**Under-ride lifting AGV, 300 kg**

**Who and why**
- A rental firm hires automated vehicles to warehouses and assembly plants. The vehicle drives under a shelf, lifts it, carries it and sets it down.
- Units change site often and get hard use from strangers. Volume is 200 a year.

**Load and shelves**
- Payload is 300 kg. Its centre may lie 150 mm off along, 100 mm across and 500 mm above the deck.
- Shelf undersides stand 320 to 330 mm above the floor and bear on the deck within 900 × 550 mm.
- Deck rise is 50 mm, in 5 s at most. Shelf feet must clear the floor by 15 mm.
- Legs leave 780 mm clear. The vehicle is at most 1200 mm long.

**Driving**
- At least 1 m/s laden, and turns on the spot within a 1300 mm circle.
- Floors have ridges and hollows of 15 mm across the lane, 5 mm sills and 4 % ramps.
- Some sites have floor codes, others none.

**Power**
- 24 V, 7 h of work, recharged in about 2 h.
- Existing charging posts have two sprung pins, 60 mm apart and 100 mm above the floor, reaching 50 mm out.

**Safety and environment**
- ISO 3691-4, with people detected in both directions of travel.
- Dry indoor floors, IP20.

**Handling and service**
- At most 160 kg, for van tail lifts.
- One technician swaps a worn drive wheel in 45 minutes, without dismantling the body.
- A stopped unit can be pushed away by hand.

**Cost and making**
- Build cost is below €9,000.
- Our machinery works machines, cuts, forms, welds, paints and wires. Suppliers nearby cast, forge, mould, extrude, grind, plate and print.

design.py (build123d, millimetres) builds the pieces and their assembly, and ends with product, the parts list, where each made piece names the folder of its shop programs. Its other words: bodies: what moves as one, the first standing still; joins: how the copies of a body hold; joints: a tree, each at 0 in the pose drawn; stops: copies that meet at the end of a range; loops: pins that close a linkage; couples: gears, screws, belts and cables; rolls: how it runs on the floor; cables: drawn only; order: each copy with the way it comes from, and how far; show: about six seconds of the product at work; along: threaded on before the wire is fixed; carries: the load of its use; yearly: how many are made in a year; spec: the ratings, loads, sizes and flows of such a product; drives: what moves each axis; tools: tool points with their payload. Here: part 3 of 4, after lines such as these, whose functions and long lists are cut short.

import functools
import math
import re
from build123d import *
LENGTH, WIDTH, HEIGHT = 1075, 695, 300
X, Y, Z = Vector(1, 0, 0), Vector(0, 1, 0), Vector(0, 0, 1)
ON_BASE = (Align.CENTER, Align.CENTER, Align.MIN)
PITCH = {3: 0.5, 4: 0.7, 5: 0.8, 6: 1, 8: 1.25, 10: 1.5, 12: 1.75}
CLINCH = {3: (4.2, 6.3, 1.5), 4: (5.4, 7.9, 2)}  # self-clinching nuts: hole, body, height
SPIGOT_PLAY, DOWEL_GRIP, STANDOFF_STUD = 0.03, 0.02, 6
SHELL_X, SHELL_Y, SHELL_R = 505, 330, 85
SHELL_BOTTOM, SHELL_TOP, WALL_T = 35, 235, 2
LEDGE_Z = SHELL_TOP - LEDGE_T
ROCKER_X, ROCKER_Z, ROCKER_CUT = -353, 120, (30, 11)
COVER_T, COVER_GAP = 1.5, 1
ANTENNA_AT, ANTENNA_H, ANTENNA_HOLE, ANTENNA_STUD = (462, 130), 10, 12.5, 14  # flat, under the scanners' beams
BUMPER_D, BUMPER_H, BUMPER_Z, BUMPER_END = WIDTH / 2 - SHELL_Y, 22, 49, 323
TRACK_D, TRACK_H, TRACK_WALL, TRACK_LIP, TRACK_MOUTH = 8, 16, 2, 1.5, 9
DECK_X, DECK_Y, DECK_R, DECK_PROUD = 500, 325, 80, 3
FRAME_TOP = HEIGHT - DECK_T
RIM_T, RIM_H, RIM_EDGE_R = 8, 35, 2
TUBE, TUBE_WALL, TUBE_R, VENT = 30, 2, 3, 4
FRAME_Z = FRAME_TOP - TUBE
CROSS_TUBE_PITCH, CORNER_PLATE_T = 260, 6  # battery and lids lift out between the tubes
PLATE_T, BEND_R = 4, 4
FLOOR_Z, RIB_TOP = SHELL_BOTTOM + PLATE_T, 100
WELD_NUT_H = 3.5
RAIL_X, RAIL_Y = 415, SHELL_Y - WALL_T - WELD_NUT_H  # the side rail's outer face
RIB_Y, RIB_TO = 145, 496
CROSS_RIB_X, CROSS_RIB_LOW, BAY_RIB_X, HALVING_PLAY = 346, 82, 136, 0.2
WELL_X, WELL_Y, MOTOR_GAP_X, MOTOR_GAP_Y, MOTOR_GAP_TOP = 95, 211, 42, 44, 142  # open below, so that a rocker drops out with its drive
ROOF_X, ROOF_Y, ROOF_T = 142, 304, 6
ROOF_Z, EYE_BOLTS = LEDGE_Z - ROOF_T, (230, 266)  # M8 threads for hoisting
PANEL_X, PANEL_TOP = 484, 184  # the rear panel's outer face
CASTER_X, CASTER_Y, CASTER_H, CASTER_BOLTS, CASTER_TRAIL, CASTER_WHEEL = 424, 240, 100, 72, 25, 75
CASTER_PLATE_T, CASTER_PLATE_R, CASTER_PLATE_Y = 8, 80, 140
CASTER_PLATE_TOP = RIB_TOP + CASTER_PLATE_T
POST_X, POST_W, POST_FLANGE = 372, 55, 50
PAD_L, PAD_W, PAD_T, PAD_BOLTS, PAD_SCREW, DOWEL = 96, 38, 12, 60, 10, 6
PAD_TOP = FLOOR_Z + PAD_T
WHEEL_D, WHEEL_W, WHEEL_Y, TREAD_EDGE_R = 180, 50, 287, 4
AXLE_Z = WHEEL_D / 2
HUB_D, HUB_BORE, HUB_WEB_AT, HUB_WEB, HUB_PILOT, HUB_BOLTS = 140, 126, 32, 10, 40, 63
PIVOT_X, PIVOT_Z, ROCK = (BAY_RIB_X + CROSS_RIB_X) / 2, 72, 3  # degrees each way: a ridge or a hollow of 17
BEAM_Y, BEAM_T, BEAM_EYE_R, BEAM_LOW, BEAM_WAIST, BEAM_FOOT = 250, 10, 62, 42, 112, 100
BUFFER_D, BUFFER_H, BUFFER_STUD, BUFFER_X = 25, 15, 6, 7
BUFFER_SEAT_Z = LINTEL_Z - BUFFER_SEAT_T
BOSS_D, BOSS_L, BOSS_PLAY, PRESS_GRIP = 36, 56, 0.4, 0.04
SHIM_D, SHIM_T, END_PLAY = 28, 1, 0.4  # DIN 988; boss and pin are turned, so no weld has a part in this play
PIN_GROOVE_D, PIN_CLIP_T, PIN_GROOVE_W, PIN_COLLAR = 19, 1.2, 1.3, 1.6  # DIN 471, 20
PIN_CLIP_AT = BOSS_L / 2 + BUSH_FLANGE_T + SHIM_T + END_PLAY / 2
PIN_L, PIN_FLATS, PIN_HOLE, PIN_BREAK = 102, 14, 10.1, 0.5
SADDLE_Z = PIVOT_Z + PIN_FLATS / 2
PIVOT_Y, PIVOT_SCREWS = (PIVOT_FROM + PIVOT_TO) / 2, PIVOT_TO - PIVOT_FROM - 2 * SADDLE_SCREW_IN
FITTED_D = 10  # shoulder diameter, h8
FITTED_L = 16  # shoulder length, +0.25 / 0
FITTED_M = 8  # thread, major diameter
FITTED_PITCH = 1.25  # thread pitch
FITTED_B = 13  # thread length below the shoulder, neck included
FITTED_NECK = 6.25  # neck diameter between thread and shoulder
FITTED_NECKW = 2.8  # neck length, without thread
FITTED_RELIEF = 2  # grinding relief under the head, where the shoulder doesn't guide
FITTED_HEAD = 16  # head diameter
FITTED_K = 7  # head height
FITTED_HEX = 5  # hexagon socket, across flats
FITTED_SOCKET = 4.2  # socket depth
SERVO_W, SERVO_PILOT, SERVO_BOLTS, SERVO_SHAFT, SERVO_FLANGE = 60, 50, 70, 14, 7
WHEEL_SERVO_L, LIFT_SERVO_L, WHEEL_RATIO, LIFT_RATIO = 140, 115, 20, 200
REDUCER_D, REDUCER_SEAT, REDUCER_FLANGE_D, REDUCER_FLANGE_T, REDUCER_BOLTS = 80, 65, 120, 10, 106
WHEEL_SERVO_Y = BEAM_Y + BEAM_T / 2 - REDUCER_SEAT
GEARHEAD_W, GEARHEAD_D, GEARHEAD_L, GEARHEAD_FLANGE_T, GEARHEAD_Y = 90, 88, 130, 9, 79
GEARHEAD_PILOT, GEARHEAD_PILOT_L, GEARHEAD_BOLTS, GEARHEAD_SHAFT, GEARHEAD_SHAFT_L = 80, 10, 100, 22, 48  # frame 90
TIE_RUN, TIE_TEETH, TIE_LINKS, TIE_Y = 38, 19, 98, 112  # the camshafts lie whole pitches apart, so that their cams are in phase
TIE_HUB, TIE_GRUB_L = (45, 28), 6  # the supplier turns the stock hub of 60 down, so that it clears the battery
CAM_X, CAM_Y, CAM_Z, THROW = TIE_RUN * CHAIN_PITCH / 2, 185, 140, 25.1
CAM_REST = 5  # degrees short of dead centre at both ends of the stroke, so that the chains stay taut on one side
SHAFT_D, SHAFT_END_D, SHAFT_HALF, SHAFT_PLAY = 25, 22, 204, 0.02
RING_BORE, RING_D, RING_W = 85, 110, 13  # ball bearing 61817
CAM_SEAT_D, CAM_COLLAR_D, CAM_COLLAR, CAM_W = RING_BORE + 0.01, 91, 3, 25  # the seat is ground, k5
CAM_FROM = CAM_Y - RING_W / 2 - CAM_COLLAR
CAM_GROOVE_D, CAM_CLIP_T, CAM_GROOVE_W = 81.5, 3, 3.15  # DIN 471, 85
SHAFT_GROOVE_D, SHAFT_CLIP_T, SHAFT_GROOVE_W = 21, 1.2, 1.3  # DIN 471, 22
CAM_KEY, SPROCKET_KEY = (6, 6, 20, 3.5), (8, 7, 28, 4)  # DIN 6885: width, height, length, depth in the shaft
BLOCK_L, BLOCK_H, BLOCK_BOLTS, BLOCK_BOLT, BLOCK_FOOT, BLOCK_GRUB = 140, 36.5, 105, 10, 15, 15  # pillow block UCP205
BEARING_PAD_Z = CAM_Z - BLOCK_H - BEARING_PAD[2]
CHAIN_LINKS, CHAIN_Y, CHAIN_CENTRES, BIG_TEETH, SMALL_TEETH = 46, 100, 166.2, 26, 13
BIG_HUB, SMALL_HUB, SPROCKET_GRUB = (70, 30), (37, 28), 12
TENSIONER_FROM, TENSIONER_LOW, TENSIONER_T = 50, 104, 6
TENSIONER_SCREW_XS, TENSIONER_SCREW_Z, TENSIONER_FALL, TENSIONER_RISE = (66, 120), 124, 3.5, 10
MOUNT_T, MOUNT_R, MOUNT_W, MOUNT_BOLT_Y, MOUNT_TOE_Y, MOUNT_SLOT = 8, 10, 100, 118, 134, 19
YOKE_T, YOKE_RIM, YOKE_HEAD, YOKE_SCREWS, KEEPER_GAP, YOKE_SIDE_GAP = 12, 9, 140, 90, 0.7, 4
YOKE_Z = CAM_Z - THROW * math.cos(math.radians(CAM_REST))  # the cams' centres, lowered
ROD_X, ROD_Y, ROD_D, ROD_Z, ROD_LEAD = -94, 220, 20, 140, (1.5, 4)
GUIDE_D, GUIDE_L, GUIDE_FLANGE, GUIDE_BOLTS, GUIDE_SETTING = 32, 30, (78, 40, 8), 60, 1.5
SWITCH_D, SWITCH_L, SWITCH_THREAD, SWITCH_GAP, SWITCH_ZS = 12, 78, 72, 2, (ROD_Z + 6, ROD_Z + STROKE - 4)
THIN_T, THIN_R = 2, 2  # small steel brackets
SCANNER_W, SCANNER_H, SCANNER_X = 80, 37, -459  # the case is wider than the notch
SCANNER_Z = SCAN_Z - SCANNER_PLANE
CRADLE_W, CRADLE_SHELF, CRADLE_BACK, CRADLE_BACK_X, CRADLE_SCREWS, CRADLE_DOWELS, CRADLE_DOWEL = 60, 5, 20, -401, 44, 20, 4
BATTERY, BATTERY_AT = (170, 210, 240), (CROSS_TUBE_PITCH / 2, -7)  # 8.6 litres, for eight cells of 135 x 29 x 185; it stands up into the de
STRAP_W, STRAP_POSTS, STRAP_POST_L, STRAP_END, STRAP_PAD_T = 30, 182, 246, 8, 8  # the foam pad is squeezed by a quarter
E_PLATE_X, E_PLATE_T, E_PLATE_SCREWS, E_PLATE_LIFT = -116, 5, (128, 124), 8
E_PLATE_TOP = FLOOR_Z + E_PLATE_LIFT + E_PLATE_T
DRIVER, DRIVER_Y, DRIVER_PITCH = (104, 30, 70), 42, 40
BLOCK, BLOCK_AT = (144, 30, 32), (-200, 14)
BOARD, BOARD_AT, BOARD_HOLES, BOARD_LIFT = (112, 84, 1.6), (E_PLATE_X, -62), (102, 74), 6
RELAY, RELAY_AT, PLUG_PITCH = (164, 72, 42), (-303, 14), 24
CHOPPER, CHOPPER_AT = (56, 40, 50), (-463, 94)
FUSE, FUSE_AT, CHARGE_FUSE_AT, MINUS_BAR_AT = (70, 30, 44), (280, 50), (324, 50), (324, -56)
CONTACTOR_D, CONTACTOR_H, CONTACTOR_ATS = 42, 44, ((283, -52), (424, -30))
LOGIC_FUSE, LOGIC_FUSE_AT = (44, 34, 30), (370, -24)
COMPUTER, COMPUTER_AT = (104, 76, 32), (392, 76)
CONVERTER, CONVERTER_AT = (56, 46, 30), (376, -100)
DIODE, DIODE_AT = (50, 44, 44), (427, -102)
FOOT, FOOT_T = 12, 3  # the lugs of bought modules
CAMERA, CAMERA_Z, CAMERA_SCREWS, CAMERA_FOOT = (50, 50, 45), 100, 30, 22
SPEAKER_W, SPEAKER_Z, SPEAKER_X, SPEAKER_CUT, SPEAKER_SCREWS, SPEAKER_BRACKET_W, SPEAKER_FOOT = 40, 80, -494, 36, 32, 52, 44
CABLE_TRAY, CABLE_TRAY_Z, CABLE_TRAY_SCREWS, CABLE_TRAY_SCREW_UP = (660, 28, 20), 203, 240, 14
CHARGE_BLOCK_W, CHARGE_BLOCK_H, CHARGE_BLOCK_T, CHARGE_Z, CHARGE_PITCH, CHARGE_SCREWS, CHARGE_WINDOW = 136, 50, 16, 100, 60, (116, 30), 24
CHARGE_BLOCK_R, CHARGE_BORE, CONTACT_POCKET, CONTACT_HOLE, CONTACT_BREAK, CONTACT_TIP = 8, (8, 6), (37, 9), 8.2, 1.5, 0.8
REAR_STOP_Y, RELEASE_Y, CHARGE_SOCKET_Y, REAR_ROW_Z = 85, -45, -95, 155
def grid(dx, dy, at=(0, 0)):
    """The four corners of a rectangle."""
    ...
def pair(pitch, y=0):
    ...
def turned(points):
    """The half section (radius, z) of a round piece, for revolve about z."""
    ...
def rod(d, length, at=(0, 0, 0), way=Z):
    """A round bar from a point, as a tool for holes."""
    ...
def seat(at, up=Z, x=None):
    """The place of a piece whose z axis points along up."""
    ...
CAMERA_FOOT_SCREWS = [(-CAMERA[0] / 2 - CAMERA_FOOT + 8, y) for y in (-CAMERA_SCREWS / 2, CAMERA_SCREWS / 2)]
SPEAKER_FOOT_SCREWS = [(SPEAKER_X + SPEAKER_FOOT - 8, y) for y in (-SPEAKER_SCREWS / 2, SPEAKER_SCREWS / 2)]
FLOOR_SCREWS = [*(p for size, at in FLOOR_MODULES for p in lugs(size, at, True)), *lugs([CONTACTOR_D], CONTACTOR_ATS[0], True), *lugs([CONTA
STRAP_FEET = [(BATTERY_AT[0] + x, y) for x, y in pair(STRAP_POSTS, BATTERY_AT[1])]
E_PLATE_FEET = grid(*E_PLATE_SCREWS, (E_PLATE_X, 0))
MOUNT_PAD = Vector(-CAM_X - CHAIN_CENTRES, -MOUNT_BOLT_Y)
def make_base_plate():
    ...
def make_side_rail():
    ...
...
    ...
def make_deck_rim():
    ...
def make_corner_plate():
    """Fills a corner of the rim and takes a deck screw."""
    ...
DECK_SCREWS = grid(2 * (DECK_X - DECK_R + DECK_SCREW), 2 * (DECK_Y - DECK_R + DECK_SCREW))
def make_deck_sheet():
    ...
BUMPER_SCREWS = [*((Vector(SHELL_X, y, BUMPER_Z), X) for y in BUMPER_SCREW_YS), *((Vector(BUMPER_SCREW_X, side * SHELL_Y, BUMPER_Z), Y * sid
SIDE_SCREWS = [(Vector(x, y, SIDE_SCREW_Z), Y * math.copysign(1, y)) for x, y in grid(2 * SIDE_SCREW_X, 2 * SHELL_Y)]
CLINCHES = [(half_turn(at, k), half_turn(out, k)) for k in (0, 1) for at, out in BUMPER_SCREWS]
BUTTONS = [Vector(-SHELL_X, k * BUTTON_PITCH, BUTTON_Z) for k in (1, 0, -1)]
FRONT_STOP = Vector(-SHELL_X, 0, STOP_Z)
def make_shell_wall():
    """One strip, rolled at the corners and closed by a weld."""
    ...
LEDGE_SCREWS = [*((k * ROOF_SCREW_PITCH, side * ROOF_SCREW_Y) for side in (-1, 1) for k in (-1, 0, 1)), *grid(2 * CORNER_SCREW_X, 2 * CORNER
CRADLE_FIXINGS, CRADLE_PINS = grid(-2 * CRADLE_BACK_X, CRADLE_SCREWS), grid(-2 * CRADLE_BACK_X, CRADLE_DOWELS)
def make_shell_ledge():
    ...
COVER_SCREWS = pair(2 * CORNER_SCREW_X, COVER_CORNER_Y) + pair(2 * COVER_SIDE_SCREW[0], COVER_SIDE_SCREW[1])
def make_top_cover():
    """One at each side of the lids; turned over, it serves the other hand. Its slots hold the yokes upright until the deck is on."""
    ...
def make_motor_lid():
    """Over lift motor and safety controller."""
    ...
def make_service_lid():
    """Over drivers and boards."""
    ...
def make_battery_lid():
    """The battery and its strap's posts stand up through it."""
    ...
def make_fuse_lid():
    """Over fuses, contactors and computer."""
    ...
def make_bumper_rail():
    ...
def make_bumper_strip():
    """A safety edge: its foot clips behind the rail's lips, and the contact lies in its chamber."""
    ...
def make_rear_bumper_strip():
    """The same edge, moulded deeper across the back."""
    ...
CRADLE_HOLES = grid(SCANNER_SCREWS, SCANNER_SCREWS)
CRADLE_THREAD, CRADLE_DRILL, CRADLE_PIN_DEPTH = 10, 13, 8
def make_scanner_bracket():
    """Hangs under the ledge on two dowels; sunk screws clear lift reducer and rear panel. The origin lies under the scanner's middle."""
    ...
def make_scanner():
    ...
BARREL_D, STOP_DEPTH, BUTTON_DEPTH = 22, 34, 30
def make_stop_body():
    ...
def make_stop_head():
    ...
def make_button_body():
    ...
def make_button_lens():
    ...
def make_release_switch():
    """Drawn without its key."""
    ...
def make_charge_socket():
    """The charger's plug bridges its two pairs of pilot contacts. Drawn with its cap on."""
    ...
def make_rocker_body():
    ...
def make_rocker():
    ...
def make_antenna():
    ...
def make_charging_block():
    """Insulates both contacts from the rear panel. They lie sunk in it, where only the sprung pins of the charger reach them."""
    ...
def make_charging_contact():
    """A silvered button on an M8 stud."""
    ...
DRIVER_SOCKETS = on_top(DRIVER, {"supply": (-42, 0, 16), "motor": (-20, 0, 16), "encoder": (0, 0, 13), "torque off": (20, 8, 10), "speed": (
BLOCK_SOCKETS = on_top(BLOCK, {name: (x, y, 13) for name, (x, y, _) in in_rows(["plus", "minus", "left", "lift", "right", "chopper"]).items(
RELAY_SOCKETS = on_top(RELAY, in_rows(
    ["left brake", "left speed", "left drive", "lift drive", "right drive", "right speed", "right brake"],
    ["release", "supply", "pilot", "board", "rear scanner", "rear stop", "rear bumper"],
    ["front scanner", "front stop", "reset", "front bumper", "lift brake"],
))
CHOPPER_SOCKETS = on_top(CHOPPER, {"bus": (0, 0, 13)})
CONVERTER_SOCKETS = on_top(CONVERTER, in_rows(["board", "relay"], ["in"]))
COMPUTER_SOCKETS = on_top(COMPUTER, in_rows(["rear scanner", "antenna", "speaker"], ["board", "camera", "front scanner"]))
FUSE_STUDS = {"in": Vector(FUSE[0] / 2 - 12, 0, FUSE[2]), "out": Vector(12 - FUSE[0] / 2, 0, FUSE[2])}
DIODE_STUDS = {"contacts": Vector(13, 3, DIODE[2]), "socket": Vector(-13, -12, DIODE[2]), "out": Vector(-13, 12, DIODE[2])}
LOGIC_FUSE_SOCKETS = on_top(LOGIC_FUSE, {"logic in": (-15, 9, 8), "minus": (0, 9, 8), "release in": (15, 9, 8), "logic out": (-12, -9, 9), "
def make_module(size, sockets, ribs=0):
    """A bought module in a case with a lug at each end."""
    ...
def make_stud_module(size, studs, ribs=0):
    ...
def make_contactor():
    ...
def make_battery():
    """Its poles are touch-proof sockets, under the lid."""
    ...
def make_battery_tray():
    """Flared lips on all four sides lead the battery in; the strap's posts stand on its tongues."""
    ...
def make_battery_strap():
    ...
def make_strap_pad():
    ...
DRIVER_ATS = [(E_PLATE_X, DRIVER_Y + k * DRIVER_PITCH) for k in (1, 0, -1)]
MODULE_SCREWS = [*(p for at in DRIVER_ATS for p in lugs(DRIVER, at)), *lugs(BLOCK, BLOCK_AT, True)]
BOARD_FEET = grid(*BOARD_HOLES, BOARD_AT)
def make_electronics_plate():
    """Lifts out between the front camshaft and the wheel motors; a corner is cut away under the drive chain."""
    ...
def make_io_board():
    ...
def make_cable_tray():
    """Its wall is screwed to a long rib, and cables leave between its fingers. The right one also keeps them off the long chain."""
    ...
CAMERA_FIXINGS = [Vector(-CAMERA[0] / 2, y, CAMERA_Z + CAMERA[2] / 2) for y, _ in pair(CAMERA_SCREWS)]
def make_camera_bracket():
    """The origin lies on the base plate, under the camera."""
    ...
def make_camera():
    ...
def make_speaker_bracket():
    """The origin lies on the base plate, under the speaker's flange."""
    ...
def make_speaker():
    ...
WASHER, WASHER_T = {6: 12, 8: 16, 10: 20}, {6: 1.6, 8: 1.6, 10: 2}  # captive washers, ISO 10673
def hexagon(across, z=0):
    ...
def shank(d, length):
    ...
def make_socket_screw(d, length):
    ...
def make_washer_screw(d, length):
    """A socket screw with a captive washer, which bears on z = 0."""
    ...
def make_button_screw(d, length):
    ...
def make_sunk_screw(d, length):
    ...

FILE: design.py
def make_fitted_screw():
    down = (Align.CENTER, Align.CENTER, Align.MAX)
    with BuildPart() as screw:
        with Locations((0, 0, FITTED_L + FITTED_K)):
            Cylinder(FITTED_HEAD / 2, FITTED_K, align=down)
        chamfer(screw.edges().group_by(Axis.Z)[-1], 0.04 * FITTED_HEAD)
        with BuildSketch(Plane.XY.offset(FITTED_L + FITTED_K)):
            RegularPolygon(FITTED_HEX / 2, 6, major_radius=False)
        extrude(amount=-FITTED_SOCKET, mode=Mode.SUBTRACT)
        with Locations((0, 0, FITTED_L)):
            Cylinder(0.47 * FITTED_D, FITTED_RELIEF, align=down)
        with Locations((0, 0, FITTED_L - FITTED_RELIEF)):
            Cylinder(FITTED_D / 2, FITTED_L - FITTED_RELIEF, align=down)  # the ground shoulder
        chamfer(screw.edges().group_by(Axis.Z)[0], 0.03 * FITTED_D)
        Cylinder(FITTED_NECK / 2, FITTED_NECKW, align=down)
        with Locations((0, 0, -FITTED_NECKW)):
            Cylinder(FITTED_M / 2, FITTED_B - FITTED_NECKW, align=down)  # the thread, at its major diameter
        chamfer(screw.edges().group_by(Axis.Z)[0], 0.6 * FITTED_PITCH)
    return screw.part


def make_flange_bolt(d, length, across, high, flange):
    with BuildPart() as bolt:
        revolve(turned([*shank(d, length), (d / 2, 0), (flange / 2, 0), (flange / 2, 1.5), (0.6 * across, 2.5), (0, 2.5)]), Axis.Z)
        extrude(hexagon(across), high)
    return bolt.part


def make_set_screw(d, length):
    with BuildPart() as screw:
        revolve(turned([*shank(d, length), (d / 2, 0), (0, 0)]), Axis.Z)
        extrude(hexagon(d / 2), -2, mode=Mode.SUBTRACT)
    return screw.part


def make_nut(d, across, high):
    with BuildPart() as nut:
        extrude(hexagon(across), high)
        add(rod(d, high), mode=Mode.SUBTRACT)
    return nut.part


def make_flange_nut(d, across, high, flange):
    with BuildPart() as nut:
        revolve(turned([(d / 2, 0), (flange / 2, 0), (flange / 2, 1.5), (0.6 * across, 2.5), (d / 2, 2.5)]), Axis.Z)
        add(make_nut(d, across, high))
    return nut.part


def make_clinch_nut(d):
    hole, body, high = CLINCH[d]
    with BuildPart() as nut:
        revolve(turned([(d / 2, -0.9), (hole / 2, -0.9), (hole / 2, 0), (body / 2, 0), (body / 2, high), (d / 2, high)]), Axis.Z)
    return nut.part


def make_dowel(d, length):
    with BuildPart() as pin:
        Cylinder(d / 2, length, align=ON_BASE)
        chamfer(pin.edges().filter_by(GeomType.CIRCLE), 0.1 * d)
    return pin.part


def make_standoff(d, across, length):
    with BuildPart() as standoff:
        extrude(hexagon(across), length)
        add(rod(d, STANDOFF_STUD, way=-Z))
        add(rod(d, min(length - 1.5, 10), (0, 0, length), -Z), mode=Mode.SUBTRACT)
    return standoff.part


# ---------------------------------------------------------------- places

TWICE = [Rot(0, 0, 0), Rot(0, 0, 180)]
UPRIGHT, ACROSS = Rot(90, 0, 0), Rot(0, 0, 90) * Rot(90, 0, 0)  # a plate that stands along x, or along y


def twice(*places):
    return [turn * place for turn in TWICE for place in places]


def standing(spots, z, up=Z):
    return [seat((x, y, z), up) for x, y in spots]


def on_face(place, spots, z, up=Z):
    """Places for fasteners, given in another piece's coordinates."""
    return [place * p for p in standing(spots, z, up)]


def inward(at):
    """The place of a unit whose z axis points along -y, with its y axis upright."""
    return seat(at, -Y)


def outward(at):
    return seat(at, Y, -X)


def lying(x, y, z, thick, side):
    """The place of a flat piece that is turned over for the left side."""
    return seat((x, side * y, z + thick * (side < 0)), Z * side)


def along(x, y, z, thick):
    """The place of a plate that stands along x, about the plane y."""
    return Pos(x, y + thick / 2, z) * UPRIGHT


def on_shafts(*places):
    """Places about a camshaft at x = 0, seen from the front, for the rear shaft and the front one."""
    return [shaft * place for shaft in SHAFTS for place in places]


SIDES = (1, -1)
WHEEL_GEAR = outward((0, WHEEL_SERVO_Y, AXLE_Z))
WHEEL = outward((0, WHEEL_Y - WHEEL_W / 2, AXLE_Z))
CASTERS = [Pos(x, y, CASTER_H) for x, y in grid(2 * CASTER_X, 2 * CASTER_Y)]
PIVOTS = [seat((PIVOT_X, side * PIVOT_Y, PIVOT_Z), Y) for side in SIDES]
PIVOT_ENDS = [pivot * seat((0, 0, 0), Z * end) for pivot in PIVOTS for end in SIDES]
SADDLES = [seat((PIVOT_X, side * PIVOT_Y + wall * PIVOT_SCREWS / 2, SADDLE_Z), Z, X * wall) for side in SIDES for wall in (-side, side)]
TAIL_BUFFERS = [(CROSS_RIB_X, side * BEAM_Y) for side in SIDES]
SHAFTS = [Pos(x, 0, 0) * TWICE[1] for x in (CAM_X, -CAM_X)]
DRIVEN = SHAFTS[1]
AT_REST = Pos(0, 0, CAM_Z) * Rot(0, CAM_REST, 0) * Pos(0, 0, -CAM_Z)  # turns a camshaft on from bottom dead centre
KEY_FLOOR = CAM_Z - SHAFT_D / 2 + SPROCKET_KEY[3]
CAMS = [AT_REST * seat((0, side * CAM_FROM, CAM_Z - THROW), Y * side, -Z) for side in SIDES]
CAM_RINGS = on_shafts(*(cam * Pos(0, 0, CAM_COLLAR + RING_W / 2) for cam in CAMS))
PILLOW_BLOCKS = [Pos(0, side * RIB_Y, CAM_Z - BLOCK_H) for side in SIDES]
BEARING_PADS = [seat((end * CAM_X, side * RIB_Y, BEARING_PAD_Z), Z, X * end) for side in SIDES for end in SIDES]
LIFT_GEAR = DRIVEN * outward((CHAIN_CENTRES, GEARHEAD_Y - GEARHEAD_L, CAM_Z))
MOUNT = DRIVEN * Pos(CHAIN_CENTRES, GEARHEAD_Y, PAD_TOP)
TENSIONER_SEATS = [inward((x, TIE_Y + TENSIONER_T / 2, TENSIONER_SCREW_Z)) for x in TENSIONER_SCREWS]
RODS = [(ROD_X, side * ROD_Y) for side in SIDES]
PANEL = [seat(at, -X) for at in [FRONT_STOP, *BUTTONS]]
REAR_ROW = [seat((PANEL_X, y, REAR_ROW_Z), X) for y in (REAR_STOP_Y, RELEASE_Y, CHARGE_SOCKET_Y)]
SCANNERS = twice(Pos(SCANNER_X, 0, SCANNER_Z))
LID_PLACES = [seat((middle, 0, LEDGE_Z + COVER_T), Z, X * turn) for middle, turn, _ in LIDS]
CHARGER = seat((PANEL_X, 0, CHARGE_Z), X)
SPEAKER = seat((SPEAKER_X, 0, SPEAKER_Z), -X)
FRAME_MID, CROSS_TUBE_XS = FRAME_TOP - TUBE / 2, [k * CROSS_TUBE_PITCH for k in (-1, 0, 1)]

BOARD_Z, STRAP_Z = E_PLATE_TOP + BOARD_LIFT, FLOOR_Z + THIN_T + STRAP_POST_L
QUARTER = Rot(0, 0, 90)

AT = {
    "Base plate": [Pos(0, 0, SHELL_BOTTOM)],
    "Long rib": [along(0, side * RIB_Y, FLOOR_Z, PLATE_T) for side in SIDES],
    "Cross rib": [Pos(-CROSS_RIB_X - PLATE_T / 2, 0, FLOOR_Z) * ACROSS],
    "Rear rib": [Pos(CROSS_RIB_X - PLATE_T / 2, 0, FLOOR_Z)],
    "Bay rib": [seat((end * BAY_RIB_X - side * PLATE_T / 2, 0, FLOOR_Z), X * side, Y * side) for side in SIDES for end in SIDES],
    "Pivot rib": [along(PIVOT_X, side * (WELL_Y - PLATE_T / 2), FLOOR_Z, PLATE_T) for side in SIDES],
    "Side rail": [along(0, side * (RAIL_Y - PLATE_T / 2), FLOOR_Z, PLATE_T) for side in SIDES],
    "Weld nut": [seat(at - out * (SHELL_Y - RAIL_Y), out) for at, out in SIDE_SCREWS],
    "Pivot saddle": SADDLES,
    "Buffer seat": standing(TAIL_BUFFERS, BUFFER_SEAT_Z),
    "Arch roof": [lying(0, 0, ROOF_Z, ROOF_T, side) for side in SIDES],
    "Rear panel": [Pos(PANEL_X - PLATE_T, 0, FLOOR_Z) * ACROSS],
    "Mounting pad": [Pos(MOUNT_PAD + Z * FLOOR_Z)],
    "Bearing pad": BEARING_PADS,
    "Pad dowel": [pad * Pos(PAD_DOWEL_X, 0, 0) for pad in BEARING_PADS],
    "Caster plate": [TWICE[1] * lying(CASTER_X, CASTER_Y, RIB_TOP, CASTER_PLATE_T, -side) for side in SIDES],
    "Corner post": [TWICE[1] * Pos(POST_X, -side * POST_Y, CASTER_PLATE_TOP) for side in SIDES],
    "Caster top": CASTERS,
    "Caster fork": CASTERS,
    "Caster wheels": [c * seat(CASTER_AXLE, Y) for c in CASTERS],
    "Caster screw": [p for c in CASTERS for p in on_face(c, grid(CASTER_BOLTS, CASTER_BOLTS), -5, -Z)],
    # rockers and drive units
    "Buffer": standing([(BUFFER_X, side * BEAM_Y) for side in SIDES], ROOF_Z, -Z) + standing(TAIL_BUFFERS, BUFFER_SEAT_Z, -Z),
    "Rocker beam": [along(0, side * BEAM_Y, 0, BEAM_T) for side in SIDES],
    "Rocker foot": [Pos(CASTER_X, side * CASTER_Y, CASTER_H) for side in SIDES],
    "Rocker boss": PIVOTS,
    "Pivot bush": [end * Pos(0, 0, BOSS_L / 2) for end in PIVOT_ENDS],
    "Pivot pin": PIVOTS,
    "Pivot shim": [end * Pos(0, 0, PIN_CLIP_AT - SHIM_T) for end in PIVOT_ENDS],
    "Pivot circlip": [end * Pos(0, 0, PIN_CLIP_AT) for end in PIVOT_ENDS],
    "Pivot screw": [saddle * seat((0, 0, FITTED_L - PIN_FLATS), -Z) for saddle in SADDLES],
    "Wheel reducer case": twice(WHEEL_GEAR),
    "Wheel reducer input": twice(WHEEL_GEAR),
    "Wheel reducer output": twice(WHEEL_GEAR),
    "Reducer screw": twice(*on_face(WHEEL_GEAR, REDUCER_SCREWS, REDUCER_SEAT + REDUCER_FLANGE_T)),
    "Wheel motor case": twice(WHEEL_GEAR),
    "Wheel motor rotor": twice(WHEEL_GEAR),
    "Wheel motor screw": twice(*on_face(WHEEL_GEAR, SERVO_SCREWS, -SERVO_FLANGE, -Z)),
    "Wheel hub": twice(WHEEL),
    "Wheel tread": twice(WHEEL),
    "Wheel screw": twice(*on_face(WHEEL, WHEEL_SCREWS, HUB_WEB_AT + HUB_WEB)),
    # lift
    "Camshaft": on_shafts(AT_REST * seat((0, 0, CAM_Z), -Y, -Z)),
    "Sprocket key": [DRIVEN * AT_REST * seat((0, SPROCKET_KEY_Y, KEY_FLOOR), -Z, Y)],
    "Large sprocket": [DRIVEN * AT_REST * inward((0, CHAIN_Y, CAM_Z))],
    "Sprocket set screw": [DRIVEN * AT_REST * seat((0, CHAIN_Y - SPROCKET_GRUB, KEY_FLOOR - SPROCKET_KEY[1] - 12), -Z)],
    "Tie key": on_shafts(AT_REST * seat((0, -TIE_KEY_Y, KEY_FLOOR), -Z, Y)),
    "Tie sprocket": on_shafts(AT_REST * outward((0, -TIE_Y, CAM_Z))),
    "Tie set screw": on_shafts(AT_REST * seat((0, SPROCKET_GRUB - TIE_Y, KEY_FLOOR - SPROCKET_KEY[1] - TIE_GRUB_L), -Z)),
    "Pillow block": on_shafts(*PILLOW_BLOCKS),
    "Pillow inner ring": on_shafts(*(AT_REST * seat((0, side * RIB_Y, CAM_Z), -Y * side, -Z) for side in SIDES)),
    "Pillow set screw": on_shafts(*(AT_REST * Pos(0, side * (RIB_Y - BLOCK_GRUB), CAM_Z + SHAFT_D / 2 + 5) for side in SIDES)),
    "Pillow bolt": on_shafts(*(p for block in PILLOW_BLOCKS for p in on_face(block, pair(BLOCK_BOLTS), BLOCK_FOOT))),
    "Cam key": on_shafts(*(AT_REST * seat((0, side * CAM_KEY_Y, CAM_Z - SHAFT_END_D / 2 + CAM_KEY[3]), -Z, Y) for side in SIDES)),
    "Eccentric": on_shafts(*CAMS),
    "Cam inner ring": CAM_RINGS,
    "Cam outer ring": CAM_RINGS,
    "Cam tyre": CAM_RINGS,
    "Tyre snap ring": [ring * Pos(0, 0, RING_W / 2) for ring in CAM_RINGS],
    "Cam circlip": on_shafts(*(cam * Pos(0, 0, CAM_COLLAR + RING_W) for cam in CAMS)),
    "Shaft circlip": on_shafts(*(cam * Pos(-THROW, 0, CAM_W) for cam in CAMS)),
    "Motor mount": [MOUNT],
    "Mount screw": on_face(MOUNT, MOUNT_SLOTS, MOUNT_T),
    "Lift reducer case": [LIFT_GEAR],
    "Lift reducer input": [LIFT_GEAR],
    "Lift reducer output": [LIFT_GEAR],
    "Gearhead screw": on_face(LIFT_GEAR, GEARHEAD_SCREWS, GEARHEAD_L - GEARHEAD_FLANGE_T, -Z),
    "Lift motor case": [LIFT_GEAR],
    "Lift motor rotor": [LIFT_GEAR],
    "Lift motor screw": on_face(LIFT_GEAR, SERVO_SCREWS, -SERVO_FLANGE, -Z),
    "Small sprocket": [DRIVEN * outward((CHAIN_CENTRES, CHAIN_Y, CAM_Z))],  # its teeth lie next to the reducer
    "Pinion set screw": [DRIVEN * seat((CHAIN_CENTRES, CHAIN_Y + SPROCKET_GRUB, CAM_Z - GEARHEAD_SHAFT / 2 - 2.5 - 5), -Z)],
    "Chain": [DRIVEN * inward((0, CHAIN_Y, CAM_Z))],
    "Tie chain": [inward((0, TIE_Y, CAM_Z))],
    "Chain tensioner": [Pos(0, TIE_Y, 0) * place for place in twice(along(0, 0, CAM_Z, TENSIONER_T))],
    "Tensioner spacer": [p * Pos(0, 0, -SPACER_L) for p in TENSIONER_SEATS],
    "Tensioner screw": [p * Pos(0, 0, TENSIONER_T) for p in TENSIONER_SEATS],
    "Tensioner nut": [p * seat((0, 0, -SPACER_L - PLATE_T), -Z) for p in TENSIONER_SEATS],
    "Guide bush": standing(RODS, LEDGE_Z),
    "Guide screw": standing([(x, side * y) for side in SIDES for x, y in GUIDE_SCREWS], LEDGE_Z + GUIDE_FLANGE[2]),
    "Lift switch": [seat((ROD_X, ROD_D / 2 + SWITCH_GAP - ROD_Y, z), Y) for z in SWITCH_ZS],
    "Switch nut": [seat((ROD_X, way * PLATE_T / 2 - RIB_Y, z), Y * way) for way in SIDES for z in SWITCH_ZS],
    # deck
    "Yoke": on_shafts(*(along(0, side * CAM_Y, YOKE_Z, YOKE_T) for side in SIDES)),
    "Yoke pin": on_shafts(*(Pos(0, side * CAM_Y, FRAME_Z) for side in SIDES)),
    "Guide socket": standing(RODS, FRAME_Z + TUBE_R),
    "Guide rod": standing(RODS, ROD_Z),
    "Deck rim": [Pos(0, 0, HEIGHT - DECK_PROUD - RIM_H / 2)],
    "Long tube": twice(Pos(0, CAM_Y, FRAME_MID)),
    "Cross tube": [Pos(x, 0, FRAME_MID) * QUARTER for x in CROSS_TUBE_XS],
    "Outrigger": twice(*(Pos(x, DECK_Y - OUTRIGGER_L / 2, FRAME_MID) * QUARTER for x in CROSS_TUBE_XS)),
    "Corner plate": twice(Pos(DECK_X - DECK_R, DECK_Y - DECK_R, FRAME_TOP - CORNER_PLATE_T), Pos(DECK_R - DECK_X, DECK_Y - DECK_R, FRAME_TOP - CORNER_PLATE_T) * QUARTER),
    "Yoke screw": twice(*standing(grid(YOKE_SCREWS, 2 * CAM_Y, (CAM_X, 0)), FRAME_Z + TUBE_WALL)),
    "Deck sheet": [Pos(0, 0, FRAME_TOP)],
    "Deck screw": standing(DECK_SCREWS, HEIGHT),
    # shell
    "Shell wall": [Location()],
    "Shell ledge": [Pos(0, 0, LEDGE_Z)],
    "Clinch nut": [seat(at - out * WALL_T, -out) for at, out in CLINCHES],
    "Bumper rail": twice(Pos(0, 0, BUMPER_Z)),
    "Bumper screw": twice(*(seat(at + out * TRACK_WALL, out) for at, out in BUMPER_SCREWS)),
    "Bumper strip": twice(Pos(0, 0, BUMPER_Z))[1:],
    "Rear bumper strip": [Pos(0, 0, BUMPER_Z)],
    "Stop body": [PANEL[0], REAR_ROW[0]],
    "Stop head": [PANEL[0], REAR_ROW[0]],
    "Button body": PANEL[1:],
    "Green lens": PANEL[1:2],
    "Blue lens": PANEL[2:3],
    "Red lens": PANEL[3:],
    "Release switch": REAR_ROW[1:2],
    "Charge socket": REAR_ROW[2:],
    "Panel nut": [p * seat((0, 0, -wall), -Z) for places, wall in ((PANEL, WALL_T), (REAR_ROW, PLATE_T)) for p in places],
    "Main switch body": [inward((ROCKER_X, -SHELL_Y, ROCKER_Z))],
    "Main switch rocker": [inward((ROCKER_X, -SHELL_Y, ROCKER_Z))],
    "Scanner bracket": SCANNERS,
    "Scanner dowel": standing(CRADLE_PINS, LEDGE_Z - CRADLE_PIN_DEPTH),
    "Scanner": SCANNERS,
    "Scanner screw": [p for place in SCANNERS for p in on_face(place, CRADLE_HOLES, -CRADLE_SHELF, -Z)],
    "Scanner bracket screw": standing(CRADLE_FIXINGS, SHELL_TOP),
    "Antenna": standing([ANTENNA_AT], SHELL_TOP),
    "Antenna nut": standing([ANTENNA_AT], LEDGE_Z, -Z),
    "Charging block": [CHARGER],
    "Charging block screw": on_face(CHARGER, grid(*CHARGE_SCREWS), CHARGE_BLOCK_T - CHARGE_BORE[1]),
    "Charging contact": on_face(CHARGER, pair(CHARGE_PITCH), CHARGE_BLOCK_T - CONTACT_POCKET[1]),
    "Contact nut": [p for z in (0, -6.8) for p in on_face(CHARGER, pair(CHARGE_PITCH), z, -Z)],
    "Ledge screw": standing(LEDGE_SCREWS, SHELL_TOP),
    "Side screw": [seat(at, out) for at, out in SIDE_SCREWS],
    "Top cover": [lying(0, 0, LEDGE_Z, COVER_T, side) for side in SIDES],
    "Cover nut": standing([(x, side * y) for side in SIDES for x, y in LID_NUTS], LEDGE_Z, -Z),
    "Cover screw": twice(*standing(COVER_SCREWS, LEDGE_Z + COVER_T)),
    "Motor lid": LID_PLACES[:1],
    "Service lid": LID_PLACES[1:2],
    "Battery lid": LID_PLACES[2:3],
    "Fuse lid": LID_PLACES[3:],
    "Lid screw": standing([(x, side * y) for side in SIDES for x, y in LID_SCREWS], LEDGE_Z + 2 * COVER_T),
    # electrics
    "Plate standoff": standing(E_PLATE_FEET, FLOOR_Z),
    "Electronics plate": [Pos(0, 0, FLOOR_Z + E_PLATE_LIFT)],
    "Plate screw": standing(E_PLATE_FEET, E_PLATE_TOP),
    "Servo driver": standing(DRIVER_ATS, E_PLATE_TOP),
    "Distribution block": [Pos(*BLOCK_AT, E_PLATE_TOP) * QUARTER],
    "Module screw": standing(MODULE_SCREWS, E_PLATE_TOP + FOOT_T),
    "Board standoff": standing(BOARD_FEET, E_PLATE_TOP),
    "IO board": [Pos(*BOARD_AT, BOARD_Z)],
    "Board screw": standing(BOARD_FEET, BOARD_Z + BOARD[2]),
    "Safety relay": [Pos(*RELAY_AT, FLOOR_Z) * QUARTER],
    "Brake chopper": [Pos(*CHOPPER_AT, FLOOR_Z) * QUARTER],
    "Converter": [Pos(*CONVERTER_AT, FLOOR_Z) * QUARTER],
    "Computer": [Pos(*COMPUTER_AT, FLOOR_Z) * QUARTER],
    "Fuse holder": [Pos(*FUSE_AT, FLOOR_Z) * QUARTER],
    "Charge fuse holder": [Pos(*CHARGE_FUSE_AT, FLOOR_Z) * QUARTER],
    "Logic fuse holder": [Pos(*LOGIC_FUSE_AT, FLOOR_Z) * QUARTER],
    "Minus bar": [Pos(*MINUS_BAR_AT, FLOOR_Z) * QUARTER],
    "Charge diode": [Pos(*DIODE_AT, FLOOR_Z) * QUARTER],
    "Contactor": [Pos(*CONTACTOR_ATS[0], FLOOR_Z) * QUARTER, Pos(*CONTACTOR_ATS[1], FLOOR_Z)],
    "Floor screw": standing(FLOOR_SCREWS, FLOOR_Z + FOOT_T),
    "Battery tray": [Pos(*BATTERY_AT, FLOOR_Z)],
    "Battery": [Pos(*BATTERY_AT, FLOOR_Z + THIN_T)],
    "Strap post": standing(STRAP_FEET, FLOOR_Z + THIN_T),
    "Strap pad": [Pos(*BATTERY_AT, STRAP_Z - STRAP_PAD_T)],
    "Battery strap": [Pos(*BATTERY_AT, STRAP_Z)],
    "Strap screw": standing(STRAP_FEET, STRAP_Z + PLATE_T),
    "Camera bracket": [Pos(0, 0, FLOOR_Z)],
    "Camera": [Pos(0, 0, CAMERA_Z)],
    "Camera screw": [seat(at - X * THIN_T, -X) for at in CAMERA_FIXINGS],
    "Speaker bracket": [Pos(SPEAKER_X, 0, FLOOR_Z)],
    "Speaker nut": on_face(SPEAKER, grid(SPEAKER_SCREWS, SPEAKER_SCREWS), -THIN_T, -Z),
    "Speaker": [SPEAKER],
    "Speaker screw": on_face(SPEAKER, grid(SPEAKER_SCREWS, SPEAKER_SCREWS), 2),
    "Bracket screw": standing(CAMERA_FOOT_SCREWS + SPEAKER_FOOT_SCREWS, FLOOR_Z + THIN_T),
    "Cable tray": twice(Pos(0, RIB_Y - PLATE_T / 2, CABLE_TRAY_Z)),
    "Tray screw": twice(*(inward((x, RIB_Y - PLATE_T / 2 - COVER_T, FLOOR_Z + z)) for x, z in TRAY_THREADS)),
}


def placed(name, piece):
    return [place * piece for place in AT[name]]


if __name__ == "__main__":
    assembly = Compound(children=[
        *placed("Base plate", make_base_plate()),  # Base plate
        *placed("Long rib", make_long_rib()),  # Long rib
        *placed("Cross rib", make_cross_rib()),  # Cross rib
        *placed("Rear rib", make_rear_rib()),  # Rear rib
        *placed("Bay rib", make_bay_rib()),  # Bay rib
        *placed("Pivot rib", make_pivot_rib()),  # Pivot rib
        *placed("Side rail", make_side_rail()),  # Side rail
        *placed("Weld nut", make_nut(4, 9, WELD_NUT_H)),  # Weld nut
        *placed("Pivot saddle", make_pivot_saddle()),  # Pivot saddle
        *placed("Buffer seat", make_buffer_seat()),  # Buffer seat
        *placed("Arch roof", make_arch_roof()),  # Arch roof
        *placed("Rear panel", make_rear_panel()),  # Rear panel
        *placed("Mounting pad", make_mounting_pad()),  # Mounting pad
        *placed("Bearing pad", make_bearing_pad()),  # Bearing pad
        *placed("Pad dowel", make_dowel(DOWEL, 20)),  # Pad dowel
        *placed("Caster plate", make_caster_plate()),  # Caster plate
        *placed("Corner post", make_corner_post()),  # Corner post
        *placed("Caster top", make_caster_top()),  # Caster top
        *placed("Caster fork", make_caster_fork()),  # Caster fork
        *placed("Caster wheels", make_caster_wheels()),  # Caster wheels
        *placed("Caster screw", make_washer_screw(8, 16)),  # Caster screw
        *placed("Buffer", make_buffer()),  # Buffer
        *placed("Rocker beam", make_rocker_beam()),  # Rocker beam
        *placed("Rocker foot", make_rocker_foot()),  # Rocker foot
        *placed("Rocker boss", make_rocker_boss()),  # Rocker boss
        *placed("Pivot bush", make_pivot_bush()),  # Pivot bush
        *placed("Pivot pin", make_pivot_pin()),  # Pivot pin
        *placed("Pivot shim", make_pivot_shim()),  # Pivot shim
        *placed("Pivot circlip", make_circlip(PIN_GROOVE_D, PIN_CLIP_T, 2.6, 4, 3.6, 2)),  # Pivot circlip
        *placed("Pivot screw", make_fitted_screw()),  # Pivot screw
        *placed("Wheel reducer case", make_wheel_reducer_case()),  # Wheel reducer case
        *placed("Wheel reducer input", make_reducer_input()),  # Wheel reducer input
        *placed("Wheel reducer output", make_wheel_reducer_output()),  # Wheel reducer output
        *placed("Reducer screw", make_socket_screw(6, 20)),  # Reducer screw
        *placed("Wheel motor case", make_servo_case(WHEEL_SERVO_L)),  # Wheel motor case
        *placed("Wheel motor rotor", make_servo_rotor(WHEEL_SERVO_L)),  # Wheel motor rotor
        *placed("Wheel motor screw", make_socket_screw(5, 16)),  # Wheel motor screw
        *placed("Wheel hub", make_wheel_hub()),  # Wheel hub
        *placed("Wheel tread", make_wheel_tread()),  # Wheel tread
        *placed("Wheel screw", make_washer_screw(8, 20)),  # Wheel screw
        *placed("Camshaft", make_camshaft()),  # Camshaft
        *placed("Sprocket key", make_key(*SPROCKET_KEY)),  # Sprocket key
        *placed("Large sprocket", make_sprocket(BIG_TEETH, BIG_HUB, SHAFT_D, SPROCKET_KEY, pin_angle(BIG_TEETH, Vector()) + CAM_REST)),  # Large sprocket
        *placed("Sprocket set screw", make_set_screw(6, 12)),  # Sprocket set screw
        *placed("Tie key", make_key(*SPROCKET_KEY)),  # Tie key
        *placed("Tie sprocket", make_sprocket(TIE_TEETH, TIE_HUB, SHAFT_D, SPROCKET_KEY, 90 - CAM_REST)),  # Tie sprocket
        *placed("Tie set screw", make_set_screw(6, TIE_GRUB_L)),  # Tie set screw
        *placed("Pillow block", make_pillow_block()),  # Pillow block
        *placed("Pillow inner ring", make_pillow_inner_ring()),  # Pillow inner ring
        *placed("Pillow set screw", make_set_screw(6, 5)),  # Pillow set screw
        *placed("Pillow bolt", make_flange_bolt(BLOCK_BOLT, 25, 15, 9.2, 22.3)),  # Pillow bolt
        *placed("Cam key", make_key(*CAM_KEY)),  # Cam key
        *placed("Eccentric", make_eccentric()),  # Eccentric
        *placed("Cam inner ring", make_cam_inner_ring()),  # Cam inner ring
        *placed("Cam outer ring", make_cam_outer_ring()),  # Cam outer ring
        *placed("Cam tyre", make_cam_tyre()),  # Cam tyre
        *placed("Tyre snap ring", make_tyre_snap_ring()),  # Tyre snap ring
        *placed("Cam circlip", make_circlip(CAM_GROOVE_D, CAM_CLIP_T, 7.8, 8.7, 10, 3.5)),  # Cam circlip
        *placed("Shaft circlip", make_circlip(SHAFT_GROOVE_D, SHAFT_CLIP_T, 2.8, 4.2, 3.6, 2)),  # Shaft circlip
        *placed("Motor mount", make_motor_mount()),  # Motor mount
        *placed("Mount screw", make_washer_screw(PAD_SCREW, 25)),  # Mount screw
        *placed("Lift reducer case", make_lift_reducer_case()),  # Lift reducer case
        *placed("Lift reducer input", make_reducer_input()),  # Lift reducer input
        *placed("Lift reducer output", make_lift_reducer_output()),  # Lift reducer output
        *placed("Gearhead screw", make_socket_screw(6, 16)),  # Gearhead screw
        *placed("Lift motor case", make_servo_case(LIFT_SERVO_L)),  # Lift motor case
        *placed("Lift motor rotor", make_servo_rotor(LIFT_SERVO_L)),  # Lift motor rotor
        *placed("Lift motor screw", make_socket_screw(5, 16)),  # Lift motor screw
        *placed("Small sprocket", make_sprocket(SMALL_TEETH, SMALL_HUB, GEARHEAD_SHAFT, CAM_KEY, 180 - pin_angle(SMALL_TEETH, X * CHAIN_CENTRES))),  # Small sprocket
        *placed("Pinion set screw", make_set_screw(6, 5)),  # Pinion set screw
        *placed("Chain", make_chain(chain_pins())),  # Chain
        *placed("Tie chain", make_chain(tie_chain_pins())),  # Tie chain
        *placed("Chain tensioner", make_chain_tensioner()),  # Chain tensioner
        *placed("Tensioner spacer", make_tensioner_spacer()),  # Tensioner spacer
        *placed("Tensioner screw", make_washer_screw(6, 50)),  # Tensioner screw
        *placed("Tensioner nut", make_flange_nut(6, 10, 6, 14.2)),  # Tensioner nut
        *placed("Guide bush", make_guide_bush()),  # Guide bush
        *placed("Guide screw", make_washer_screw(6, 16)),  # Guide screw
        *placed("Lift switch", make_lift_switch()),  # Lift switch
        *placed("Switch nut", make_nut(SWITCH_D, 17, 4)),  # Switch nut
        *placed("Yoke", make_yoke()),  # Yoke
        *placed("Yoke pin", make_locating_pin()),  # Yoke pin
        *placed("Guide socket", make_guide_socket()),  # Guide socket
        *placed("Guide rod", make_guide_rod()),  # Guide rod

        *placed("Deck rim", make_deck_rim()),  # Deck rim
        *placed("Long tube", make_long_tube()),  # Long tube
        *placed("Cross tube", make_cross_tube()),  # Cross tube
        *placed("Outrigger", make_outrigger()),  # Outrigger
        *placed("Corner plate", make_corner_plate()),  # Corner plate
        *placed("Yoke screw", make_washer_screw(6, 12)),  # Yoke screw
        *placed("Deck sheet", make_deck_sheet()),  # Deck sheet
        *placed("Deck screw", make_button_screw(6, 12)),  # Deck screw
        *placed("Shell wall", make_shell_wall()),  # Shell wall
        *placed("Shell ledge", make_shell_ledge()),  # Shell ledge
        *placed("Clinch nut", make_clinch_nut(4)),  # Clinch nut
        *placed("Bumper rail", make_bumper_rail()),  # Bumper rail
        *placed("Bumper screw", make_button_screw(4, 6)),  # Bumper screw
        *placed("Bumper strip", make_bumper_strip()),  # Bumper strip
        *placed("Rear bumper strip", make_rear_bumper_strip()),  # Rear bumper strip
        *placed("Stop body", make_stop_body()),  # Stop body
        *placed("Stop head", make_stop_head()),  # Stop head
        *placed("Button body", make_button_body()),  # Button body
        *placed("Green lens", make_button_lens()),  # Green lens
        *placed("Blue lens", make_button_lens()),  # Blue lens
        *placed("Red lens", make_button_lens()),  # Red lens
        *placed("Release switch", make_release_switch()),  # Release switch
        *placed("Charge socket", make_charge_socket()),  # Charge socket
        *placed("Panel nut", make_nut(BARREL_D, 25, 3)),  # Panel nut
        *placed("Main switch body", make_rocker_body()),  # Main switch body
        *placed("Main switch rocker", make_rocker()),  # Main switch rocker
        *placed("Scanner bracket", make_scanner_bracket()),  # Scanner bracket
        *placed("Scanner dowel", make_dowel(CRADLE_DOWEL, 12)),  # Scanner dowel
        *placed("Scanner", make_scanner()),  # Scanner
        *placed("Scanner screw", make_sunk_screw(4, 12)),  # Scanner screw
        *placed("Scanner bracket screw", make_sunk_screw(4, 12)),  # Scanner bracket screw
        *placed("Antenna", make_antenna()),  # Antenna
        *placed("Antenna nut", make_nut(12, 18, 6)),  # Antenna nut
        *placed("Charging block", make_charging_block()),  # Charging block
        *placed("Charging block screw", make_socket_screw(4, 14)),  # Charging block screw
        *placed("Charging contact", make_charging_contact()),  # Charging contact
        *placed("Contact nut", make_nut(8, 13, 6.8)),  # Contact nut
        *placed("Ledge screw", make_sunk_screw(4, 10)),  # Ledge screw
        *placed("Side screw", make_button_screw(4, 8)),  # Side screw
        *placed("Top cover", make_top_cover()),  # Top cover
        *placed("Cover nut", make_clinch_nut(4)),  # Cover nut
        *placed("Cover screw", make_button_screw(4, 6)),  # Cover screw
        *placed("Motor lid", make_motor_lid()),  # Motor lid
        *placed("Service lid", make_service_lid()),  # Service lid
        *placed("Battery lid", make_battery_lid()),  # Battery lid
        *placed("Fuse lid", make_fuse_lid()),  # Fuse lid
        *placed("Lid screw", make_button_screw(4, 8)),  # Lid screw
        *placed("Plate standoff", make_standoff(4, 7, E_PLATE_LIFT)),  # Plate standoff
        *placed("Electronics plate", make_electronics_plate()),  # Electronics plate
        *placed("Plate screw", make_socket_screw(4, 10)),  # Plate screw
        *placed("Servo driver", make_module(DRIVER, DRIVER_SOCKETS, 11)),  # Servo driver
        *placed("Distribution block", make_module(BLOCK, BLOCK_SOCKETS)),  # Distribution block
        *placed("Safety relay", make_module(RELAY, RELAY_SOCKETS)),  # Safety relay
        *placed("Brake chopper", make_module(CHOPPER, CHOPPER_SOCKETS, 5)),  # Brake chopper
        *placed("Converter", make_module(CONVERTER, CONVERTER_SOCKETS, 5)),  # Converter
        *placed("Module screw", make_socket_screw(4, 8)),  # Module screw
        *placed("Computer", make_module(COMPUTER, COMPUTER_SOCKETS)),  # Computer
        *placed("Board standoff", make_standoff(3, 5.5, BOARD_LIFT)),  # Board standoff
        *placed("IO board", make_io_board()),  # IO board
        *placed("Board screw", make_socket_screw(3, 5)),  # Board screw
        *placed("Fuse holder", make_stud_module(FUSE, FUSE_STUDS)),  # Fuse holder
        *placed("Charge fuse holder", make_stud_module(FUSE, FUSE_STUDS)),  # Charge fuse holder
        *placed("Logic fuse holder", make_module(LOGIC_FUSE, LOGIC_FUSE_SOCKETS)),  # Logic fuse holder
        *placed("Minus bar", make_stud_module(FUSE, FUSE_STUDS)),  # Minus bar
        *placed("Charge diode", make_stud_module(DIODE, DIODE_STUDS, 5)),  # Charge diode
        *placed("Contactor", make_contactor()),  # Contactor
        *placed("Floor screw", make_socket_screw(4, 8)),  # Floor screw
        *placed("Battery tray", make_battery_tray()),  # Battery tray
        *placed("Battery", make_battery()),  # Battery
        *placed("Strap post", make_standoff(4, 8, STRAP_POST_L)),  # Strap post
        *placed("Strap pad", make_strap_pad()),  # Strap pad
        *placed("Battery strap", make_battery_strap()),  # Battery strap
        *placed("Strap screw", make_button_screw(4, 10)),  # Strap screw
        *placed("Camera bracket", make_camera_bracket()),  # Camera bracket
        *placed("Camera", make_camera()),  # Camera
        *placed("Camera screw", make_socket_screw(4, 8)),  # Camera screw
        *placed("Speaker bracket", make_speaker_bracket()),  # Speaker bracket
        *placed("Speaker nut", make_clinch_nut(3)),  # Speaker nut
        *placed("Speaker", make_speaker()),  # Speaker
        *placed("Speaker screw", make_button_screw(3, 6)),  # Speaker screw
        *placed("Bracket screw", make_socket_screw(4, 6)),  # Bracket screw
        *placed("Cable tray", make_cable_tray()),  # Cable tray
        *placed("Tray screw", make_button_screw(4, 6)),  # Tray screw
    ])


# ---------------------------------------------------------------- pieces

STEEL, CHASSIS_STEEL, SHEET, WEAR_STEEL, SHAFTING = "mild steel S235", "structural steel S355", "steel DC01", "wear steel 450 HB", "hardened shaft steel"
LIGHT_SHEET, BILLET, ACETAL = "aluminium 5052-H32", "aluminium 6061-T6", "acetal (POM)"
FRAME_PAINT, DECK_PAINT, SHELL_PAINT = "#4a4d52 paint", "#363636 paint", "white paint"
CASTER = "twin-wheel swivel castor 75, polyurethane, top plate 90 x 90, 100 high, 250 kg"
WHEEL_MOTOR = "brushless servo motor 60, 24 V 400 W, 1.27 N m, 3000 rpm, with spring brake of 1 to 1.4 N m and 2500-line encoder"
LIFT_MOTOR = "brushless servo motor 60, 24 V 200 W, 0.64 N m, 3000 rpm, with spring brake and multi-turn absolute encoder"
WHEEL_REDUCER = "planetary wheel reducer 20:1, 75 N m, 4000 N on its output bearings, IP65"
LIFT_REDUCER = "planetary reducer 90, 200:1, 130 N m, keyed shaft 22 in taper roller bearings, 4500 N across it at 30 from the face"
PILLOW_BLOCK = "pillow block bearing UCP205, shaft 25, 36.5 high, bolts 105 apart"
CAM_BEARING = "sealed ball bearing 61817-2RS C3, 85 x 110 x 13"
SPROCKET_KEY_NAME = "parallel key DIN 6885 A 8 x 7 x 28"
STOP_BUTTON = "one-piece emergency stop for a 22 mm hole, mushroom 40, 30 high, twist release, 2 NC"
PUSH_BUTTON = "panel push button 22 mm, momentary, flush, 5 A, with light ring 24 V"
SAFETY_SCANNER = "safety laser scanner 80 x 80 x 86, IEC 61496 type 3, PL d, SIL 2, 270 degrees, protective field 3 m, resolution 70, response 70 ms, OSSD pair, 8 field sets, Ethernet ranges to 25 m, 24 V 4 W"
MAIN_SWITCH = "snap-in rocker switch 34 x 14, cut-out 30 x 11, 1-pole, 16 A"


def thread(male, d, start, end, pitch=None):
    return {"male": male, "d": d, "pitch": pitch or PITCH[d], "from": list(start), "to": list(end)}


def tapped(d, spots, z0, z1, pitch=None):
    return [thread(False, d, (*p, z0), (*p, z1), pitch) for p in spots]


def stud(d, z0, z1, pitch=None):
    return [thread(True, d, (0, 0, z0), (0, 0, z1), pitch)]


def side_thread(d, r0, r1, z, way):
    return [thread(False, d, way * r0 + Z * z, way * r1 + Z * z)]


def made(folder, material, finish, threads=None):
    return {"folder": folder, "material": material, "finish": finish} | ({"threads": threads} if threads else {})


def unit(name, material, finish, grams, threads=None):
    return {"bought": name, "material": material, "finish": finish, "grams": grams} | ({"threads": threads} if threads else {})


def washer_screw(d, length, grade="8.8"):
    grams = round(0.006 * d * d * (length + 3 * d), 1)
    return unit(f"socket screw with captive washer and locking patch, M{d} x {length}, {grade}, ISO 10644", "steel", "zinc steel", grams, stud(d, 0, WASHER_T[d] - length))


def standoff(d, length, grams, material="steel", finish="zinc steel"):
    return unit(f"hexagon standoff M{d} x {length}, male and female", material, finish, grams, stud(d, 0, -STANDOFF_STUD) + tapped(d, [(0, 0)], length, max(1.5, length - 10)))


PIECES = {
    "Base plate": made("base_plate", CHASSIS_STEEL, FRAME_PAINT),
    "Long rib": made("long_rib", CHASSIS_STEEL, FRAME_PAINT),
    "Cross rib": made("cross_rib", CHASSIS_STEEL, FRAME_PAINT),
    "Rear rib": made("rear_rib", CHASSIS_STEEL, FRAME_PAINT),
    "Bay rib": made("bay_rib", CHASSIS_STEEL, FRAME_PAINT),
    "Pivot rib": made("pivot_rib", CHASSIS_STEEL, FRAME_PAINT),
    "Side rail": made("side_rail", CHASSIS_STEEL, FRAME_PAINT),
    "Weld nut": unit("hexagon weld nut DIN 929 M4", "mild steel S235", "steel", 1.3, tapped(4, [(0, 0)], WELD_NUT_H, 0)),
    "Pivot saddle": made("pivot_saddle", CHASSIS_STEEL, FRAME_PAINT),
    "Buffer seat": made("buffer_seat", CHASSIS_STEEL, FRAME_PAINT),
    "Arch roof": made("arch_roof", CHASSIS_STEEL, FRAME_PAINT),
    "Rear panel": made("rear_panel", CHASSIS_STEEL, FRAME_PAINT),
    "Mounting pad": made("mounting_pad", CHASSIS_STEEL, FRAME_PAINT),
    "Bearing pad": made("bearing_pad", CHASSIS_STEEL, FRAME_PAINT),
    "Pad dowel": {"bought": "ISO2338 6x20"},
    "Caster plate": made("caster_plate", CHASSIS_STEEL, FRAME_PAINT),
    "Corner post": made("corner_post", CHASSIS_STEEL, FRAME_PAINT),
    "Caster top": unit(CASTER, "steel", "zinc steel", 400),
    "Caster fork": unit(CASTER, "steel", "zinc steel", 450),
    "Caster wheels": unit(CASTER, "polyurethane on nylon", "#8c2a20 plastic", 330),
    "Caster screw": washer_screw(8, 16),
    "Buffer": unit("rubber buffer 25 x 15 with M6 stud, cut to 6", "rubber NR", "black rubber", 17, stud(6, 0, -BUFFER_STUD)),
    "Rocker beam": made("rocker_beam", CHASSIS_STEEL, FRAME_PAINT),
    "Rocker foot": made("rocker_foot", CHASSIS_STEEL, FRAME_PAINT),
    "Rocker boss": made("rocker_boss", CHASSIS_STEEL, FRAME_PAINT),
    "Pivot bush": unit("flanged plain bush 20 x 23 x 16.5, steel-backed bronze and PTFE, ISO 3547", "bronze", "bronze", 16),
    "Pivot pin": made("pivot_pin", "alloy steel 42CrMo4", "blackened steel"),
    "Pivot shim": unit("shim ring 20 x 28 x 1, steel, DIN 988", "steel", "steel", 2.4),
    "Pivot circlip": unit("shaft circlip DIN 471 20 x 1.2, groove 19 x 1.3", "spring steel", "blackened steel", 1.4) | {"flexible": True},
    "Pivot screw": unit("shoulder screw 10 x 16, M8, ISO 7379, 12.9", "alloy steel 12.9", "blackened steel", 24.1, stud(FITTED_M, -FITTED_NECKW, -FITTED_B)),
    "Wheel reducer case": unit(WHEEL_REDUCER, "steel", "blackened steel", 2500, tapped(5, SERVO_SCREWS, 0, 12)),
    "Wheel reducer input": unit(WHEEL_REDUCER, "steel", "steel", 140),
    "Wheel reducer output": unit(WHEEL_REDUCER, "steel", "steel", 1450, tapped(8, WHEEL_SCREWS, OUTPUT_FACE, OUTPUT_FACE - 14)),
    "Reducer screw": {"bought": "ISO4762 M6x20"},
    "Wheel motor case": unit(WHEEL_MOTOR, "aluminium", "black paint", 1500),
    "Wheel motor rotor": unit(WHEEL_MOTOR, "steel", "steel", 450),
    "Wheel motor screw": {"bought": "ISO4762 M5x16"},
    "Wheel hub": made("wheel_hub", BILLET, "aluminium"),
    "Wheel tread": made("wheel_tread", "TPU", "#c8902c rubber"),
    "Wheel screw": washer_screw(8, 20),
    "Camshaft": made("camshaft", "alloy steel 42CrMo4", "blackened steel"),
    "Sprocket key": unit(SPROCKET_KEY_NAME, "steel C45", "steel", 11),
    "Large sprocket": unit("sprocket 08B-1, 26 teeth, bore 25, keyway 8", "steel C45", "steel", 1080, side_thread(6, BIG_HUB[0] / 2, 15.8, SPROCKET_GRUB, -Y)),
    "Sprocket set screw": {"bought": "ISO4026 M6x12"},
    "Tie key": unit(SPROCKET_KEY_NAME, "steel C45", "steel", 11),
    "Tie sprocket": unit(f"sprocket 08B-1, 19 teeth, bore 25, keyway 8, hub turned to {TIE_HUB[0]}, keyed alike as a pair", "steel C45", "steel", 395, side_thread(6, TIE_HUB[0] / 2, 15.8, SPROCKET_GRUB, -Y)),
    "Tie set screw": {"bought": f"ISO4026 M6x{TIE_GRUB_L}"},
    "Pillow block": unit(PILLOW_BLOCK, "cast iron", "green paint", 715),
    "Pillow inner ring": unit(PILLOW_BLOCK, "bearing steel 100Cr6", "bright steel", 86, side_thread(6, 16.85, SHAFT_D / 2, BLOCK_GRUB, -X)),
    "Pillow set screw": {"bought": "ISO4026 M6x5"},
    "Pillow bolt": unit("hex flange bolt M10 x 25, class 8.8, zinc plated, DIN 6921", "steel", "zinc steel", 30, stud(BLOCK_BOLT, -3, -25)),
    "Cam key": unit("parallel key DIN 6885 A 6 x 6 x 20", "steel C45", "steel", 5),
    "Eccentric": made("eccentric", "steel C45", "blackened steel"),
    "Cam inner ring": unit(CAM_BEARING, "bearing steel 100Cr6", "bright steel", 120),
    "Cam outer ring": unit(CAM_BEARING, "bearing steel 100Cr6", "bright steel", 150),
    "Cam tyre": made("cam_tyre", "alloy steel 42CrMo4", "blackened steel"),
    "Tyre snap ring": unit("flat snap ring for a bore of 110, 2.5 thick, groove 112.6 x 2.7", "spring steel", "blackened steel", 25) | {"flexible": True},
    "Cam circlip": unit("shaft circlip DIN 471 85 x 3, groove 81.5 x 3.15", "spring steel", "blackened steel", 37) | {"flexible": True},
    "Shaft circlip": unit("shaft circlip DIN 471 22 x 1.2, groove 21 x 1.3", "spring steel", "blackened steel", 1.8) | {"flexible": True},
    "Motor mount": made("motor_mount", STEEL, "zinc steel"),
    "Mount screw": washer_screw(PAD_SCREW, 25, "10.9"),
    "Lift reducer case": unit(LIFT_REDUCER, "steel", "blackened steel", 4000, tapped(5, SERVO_SCREWS, 0, 12)),
    "Lift reducer input": unit(LIFT_REDUCER, "steel", "steel", 140),
    "Lift reducer output": unit(LIFT_REDUCER, "steel", "steel", 1000),
    "Gearhead screw": {"bought": "ISO4762 M6x16"},
    "Lift motor case": unit(LIFT_MOTOR, "aluminium", "black paint", 1100),
    "Lift motor rotor": unit(LIFT_MOTOR, "steel", "steel", 320),
    "Lift motor screw": {"bought": "ISO4762 M5x16"},
    "Small sprocket": unit("sprocket 08B-1, 13 teeth, bore 22, keyway 6", "steel C45", "steel", 190, side_thread(6, SMALL_HUB[0] / 2, 13.8, SPROCKET_GRUB, -Y)),
    "Pinion set screw": {"bought": "ISO4026 M6x5"},
    "Chain": unit("roller chain 08B-1, simplex, 46 pitches", "steel", "grey steel", 410),
    "Tie chain": unit("roller chain 08B-1, simplex, 98 pitches", "steel", "grey steel", 870),
    "Chain tensioner": made("chain_tensioner", ACETAL, "black plastic"),
    "Tensioner spacer": unit("spacer sleeve 15 x 6.4 x 28", "aluminium", "aluminium", 11),
    "Tensioner screw": washer_screw(6, 50),
    "Tensioner nut": unit("serrated flange nut M6, class 8, zinc plated, DIN 6923", "steel", "zinc steel", 3.5, tapped(6, [(0, 0)], 0, 6)),
    "Guide bush": unit("self-aligning linear plain bearing 20, polymer liner, two-bolt flange", "aluminium", "aluminium", 85),
    "Guide screw": washer_screw(6, 16),
    "Lift switch": unit("inductive proximity switch M12, long barrel, range 4 mm, PNP, 24 V", "nickel brass", "nickel", 35, stud(SWITCH_D, SWITCH_THREAD, 0, 1)),
    "Switch nut": unit("panel nut M12 x 1", "nickel brass", "nickel", 4, tapped(SWITCH_D, [(0, 0)], 4, 0, 1)),
    "Yoke": made("yoke", WEAR_STEEL, "blackened steel"),
    "Yoke pin": unit("dowel pin 6 m6 x 22 with a tapered nose, hardened and ground", "steel", "steel", 4),
    "Guide socket": made("guide_socket", STEEL, DECK_PAINT),
    "Guide rod": made("guide_rod", SHAFTING, "ground steel"),
    "Deck rim": made("deck_rim", STEEL, DECK_PAINT),
    "Long tube": made("long_tube", STEEL, DECK_PAINT),
    "Cross tube": made("cross_tube", STEEL, DECK_PAINT),
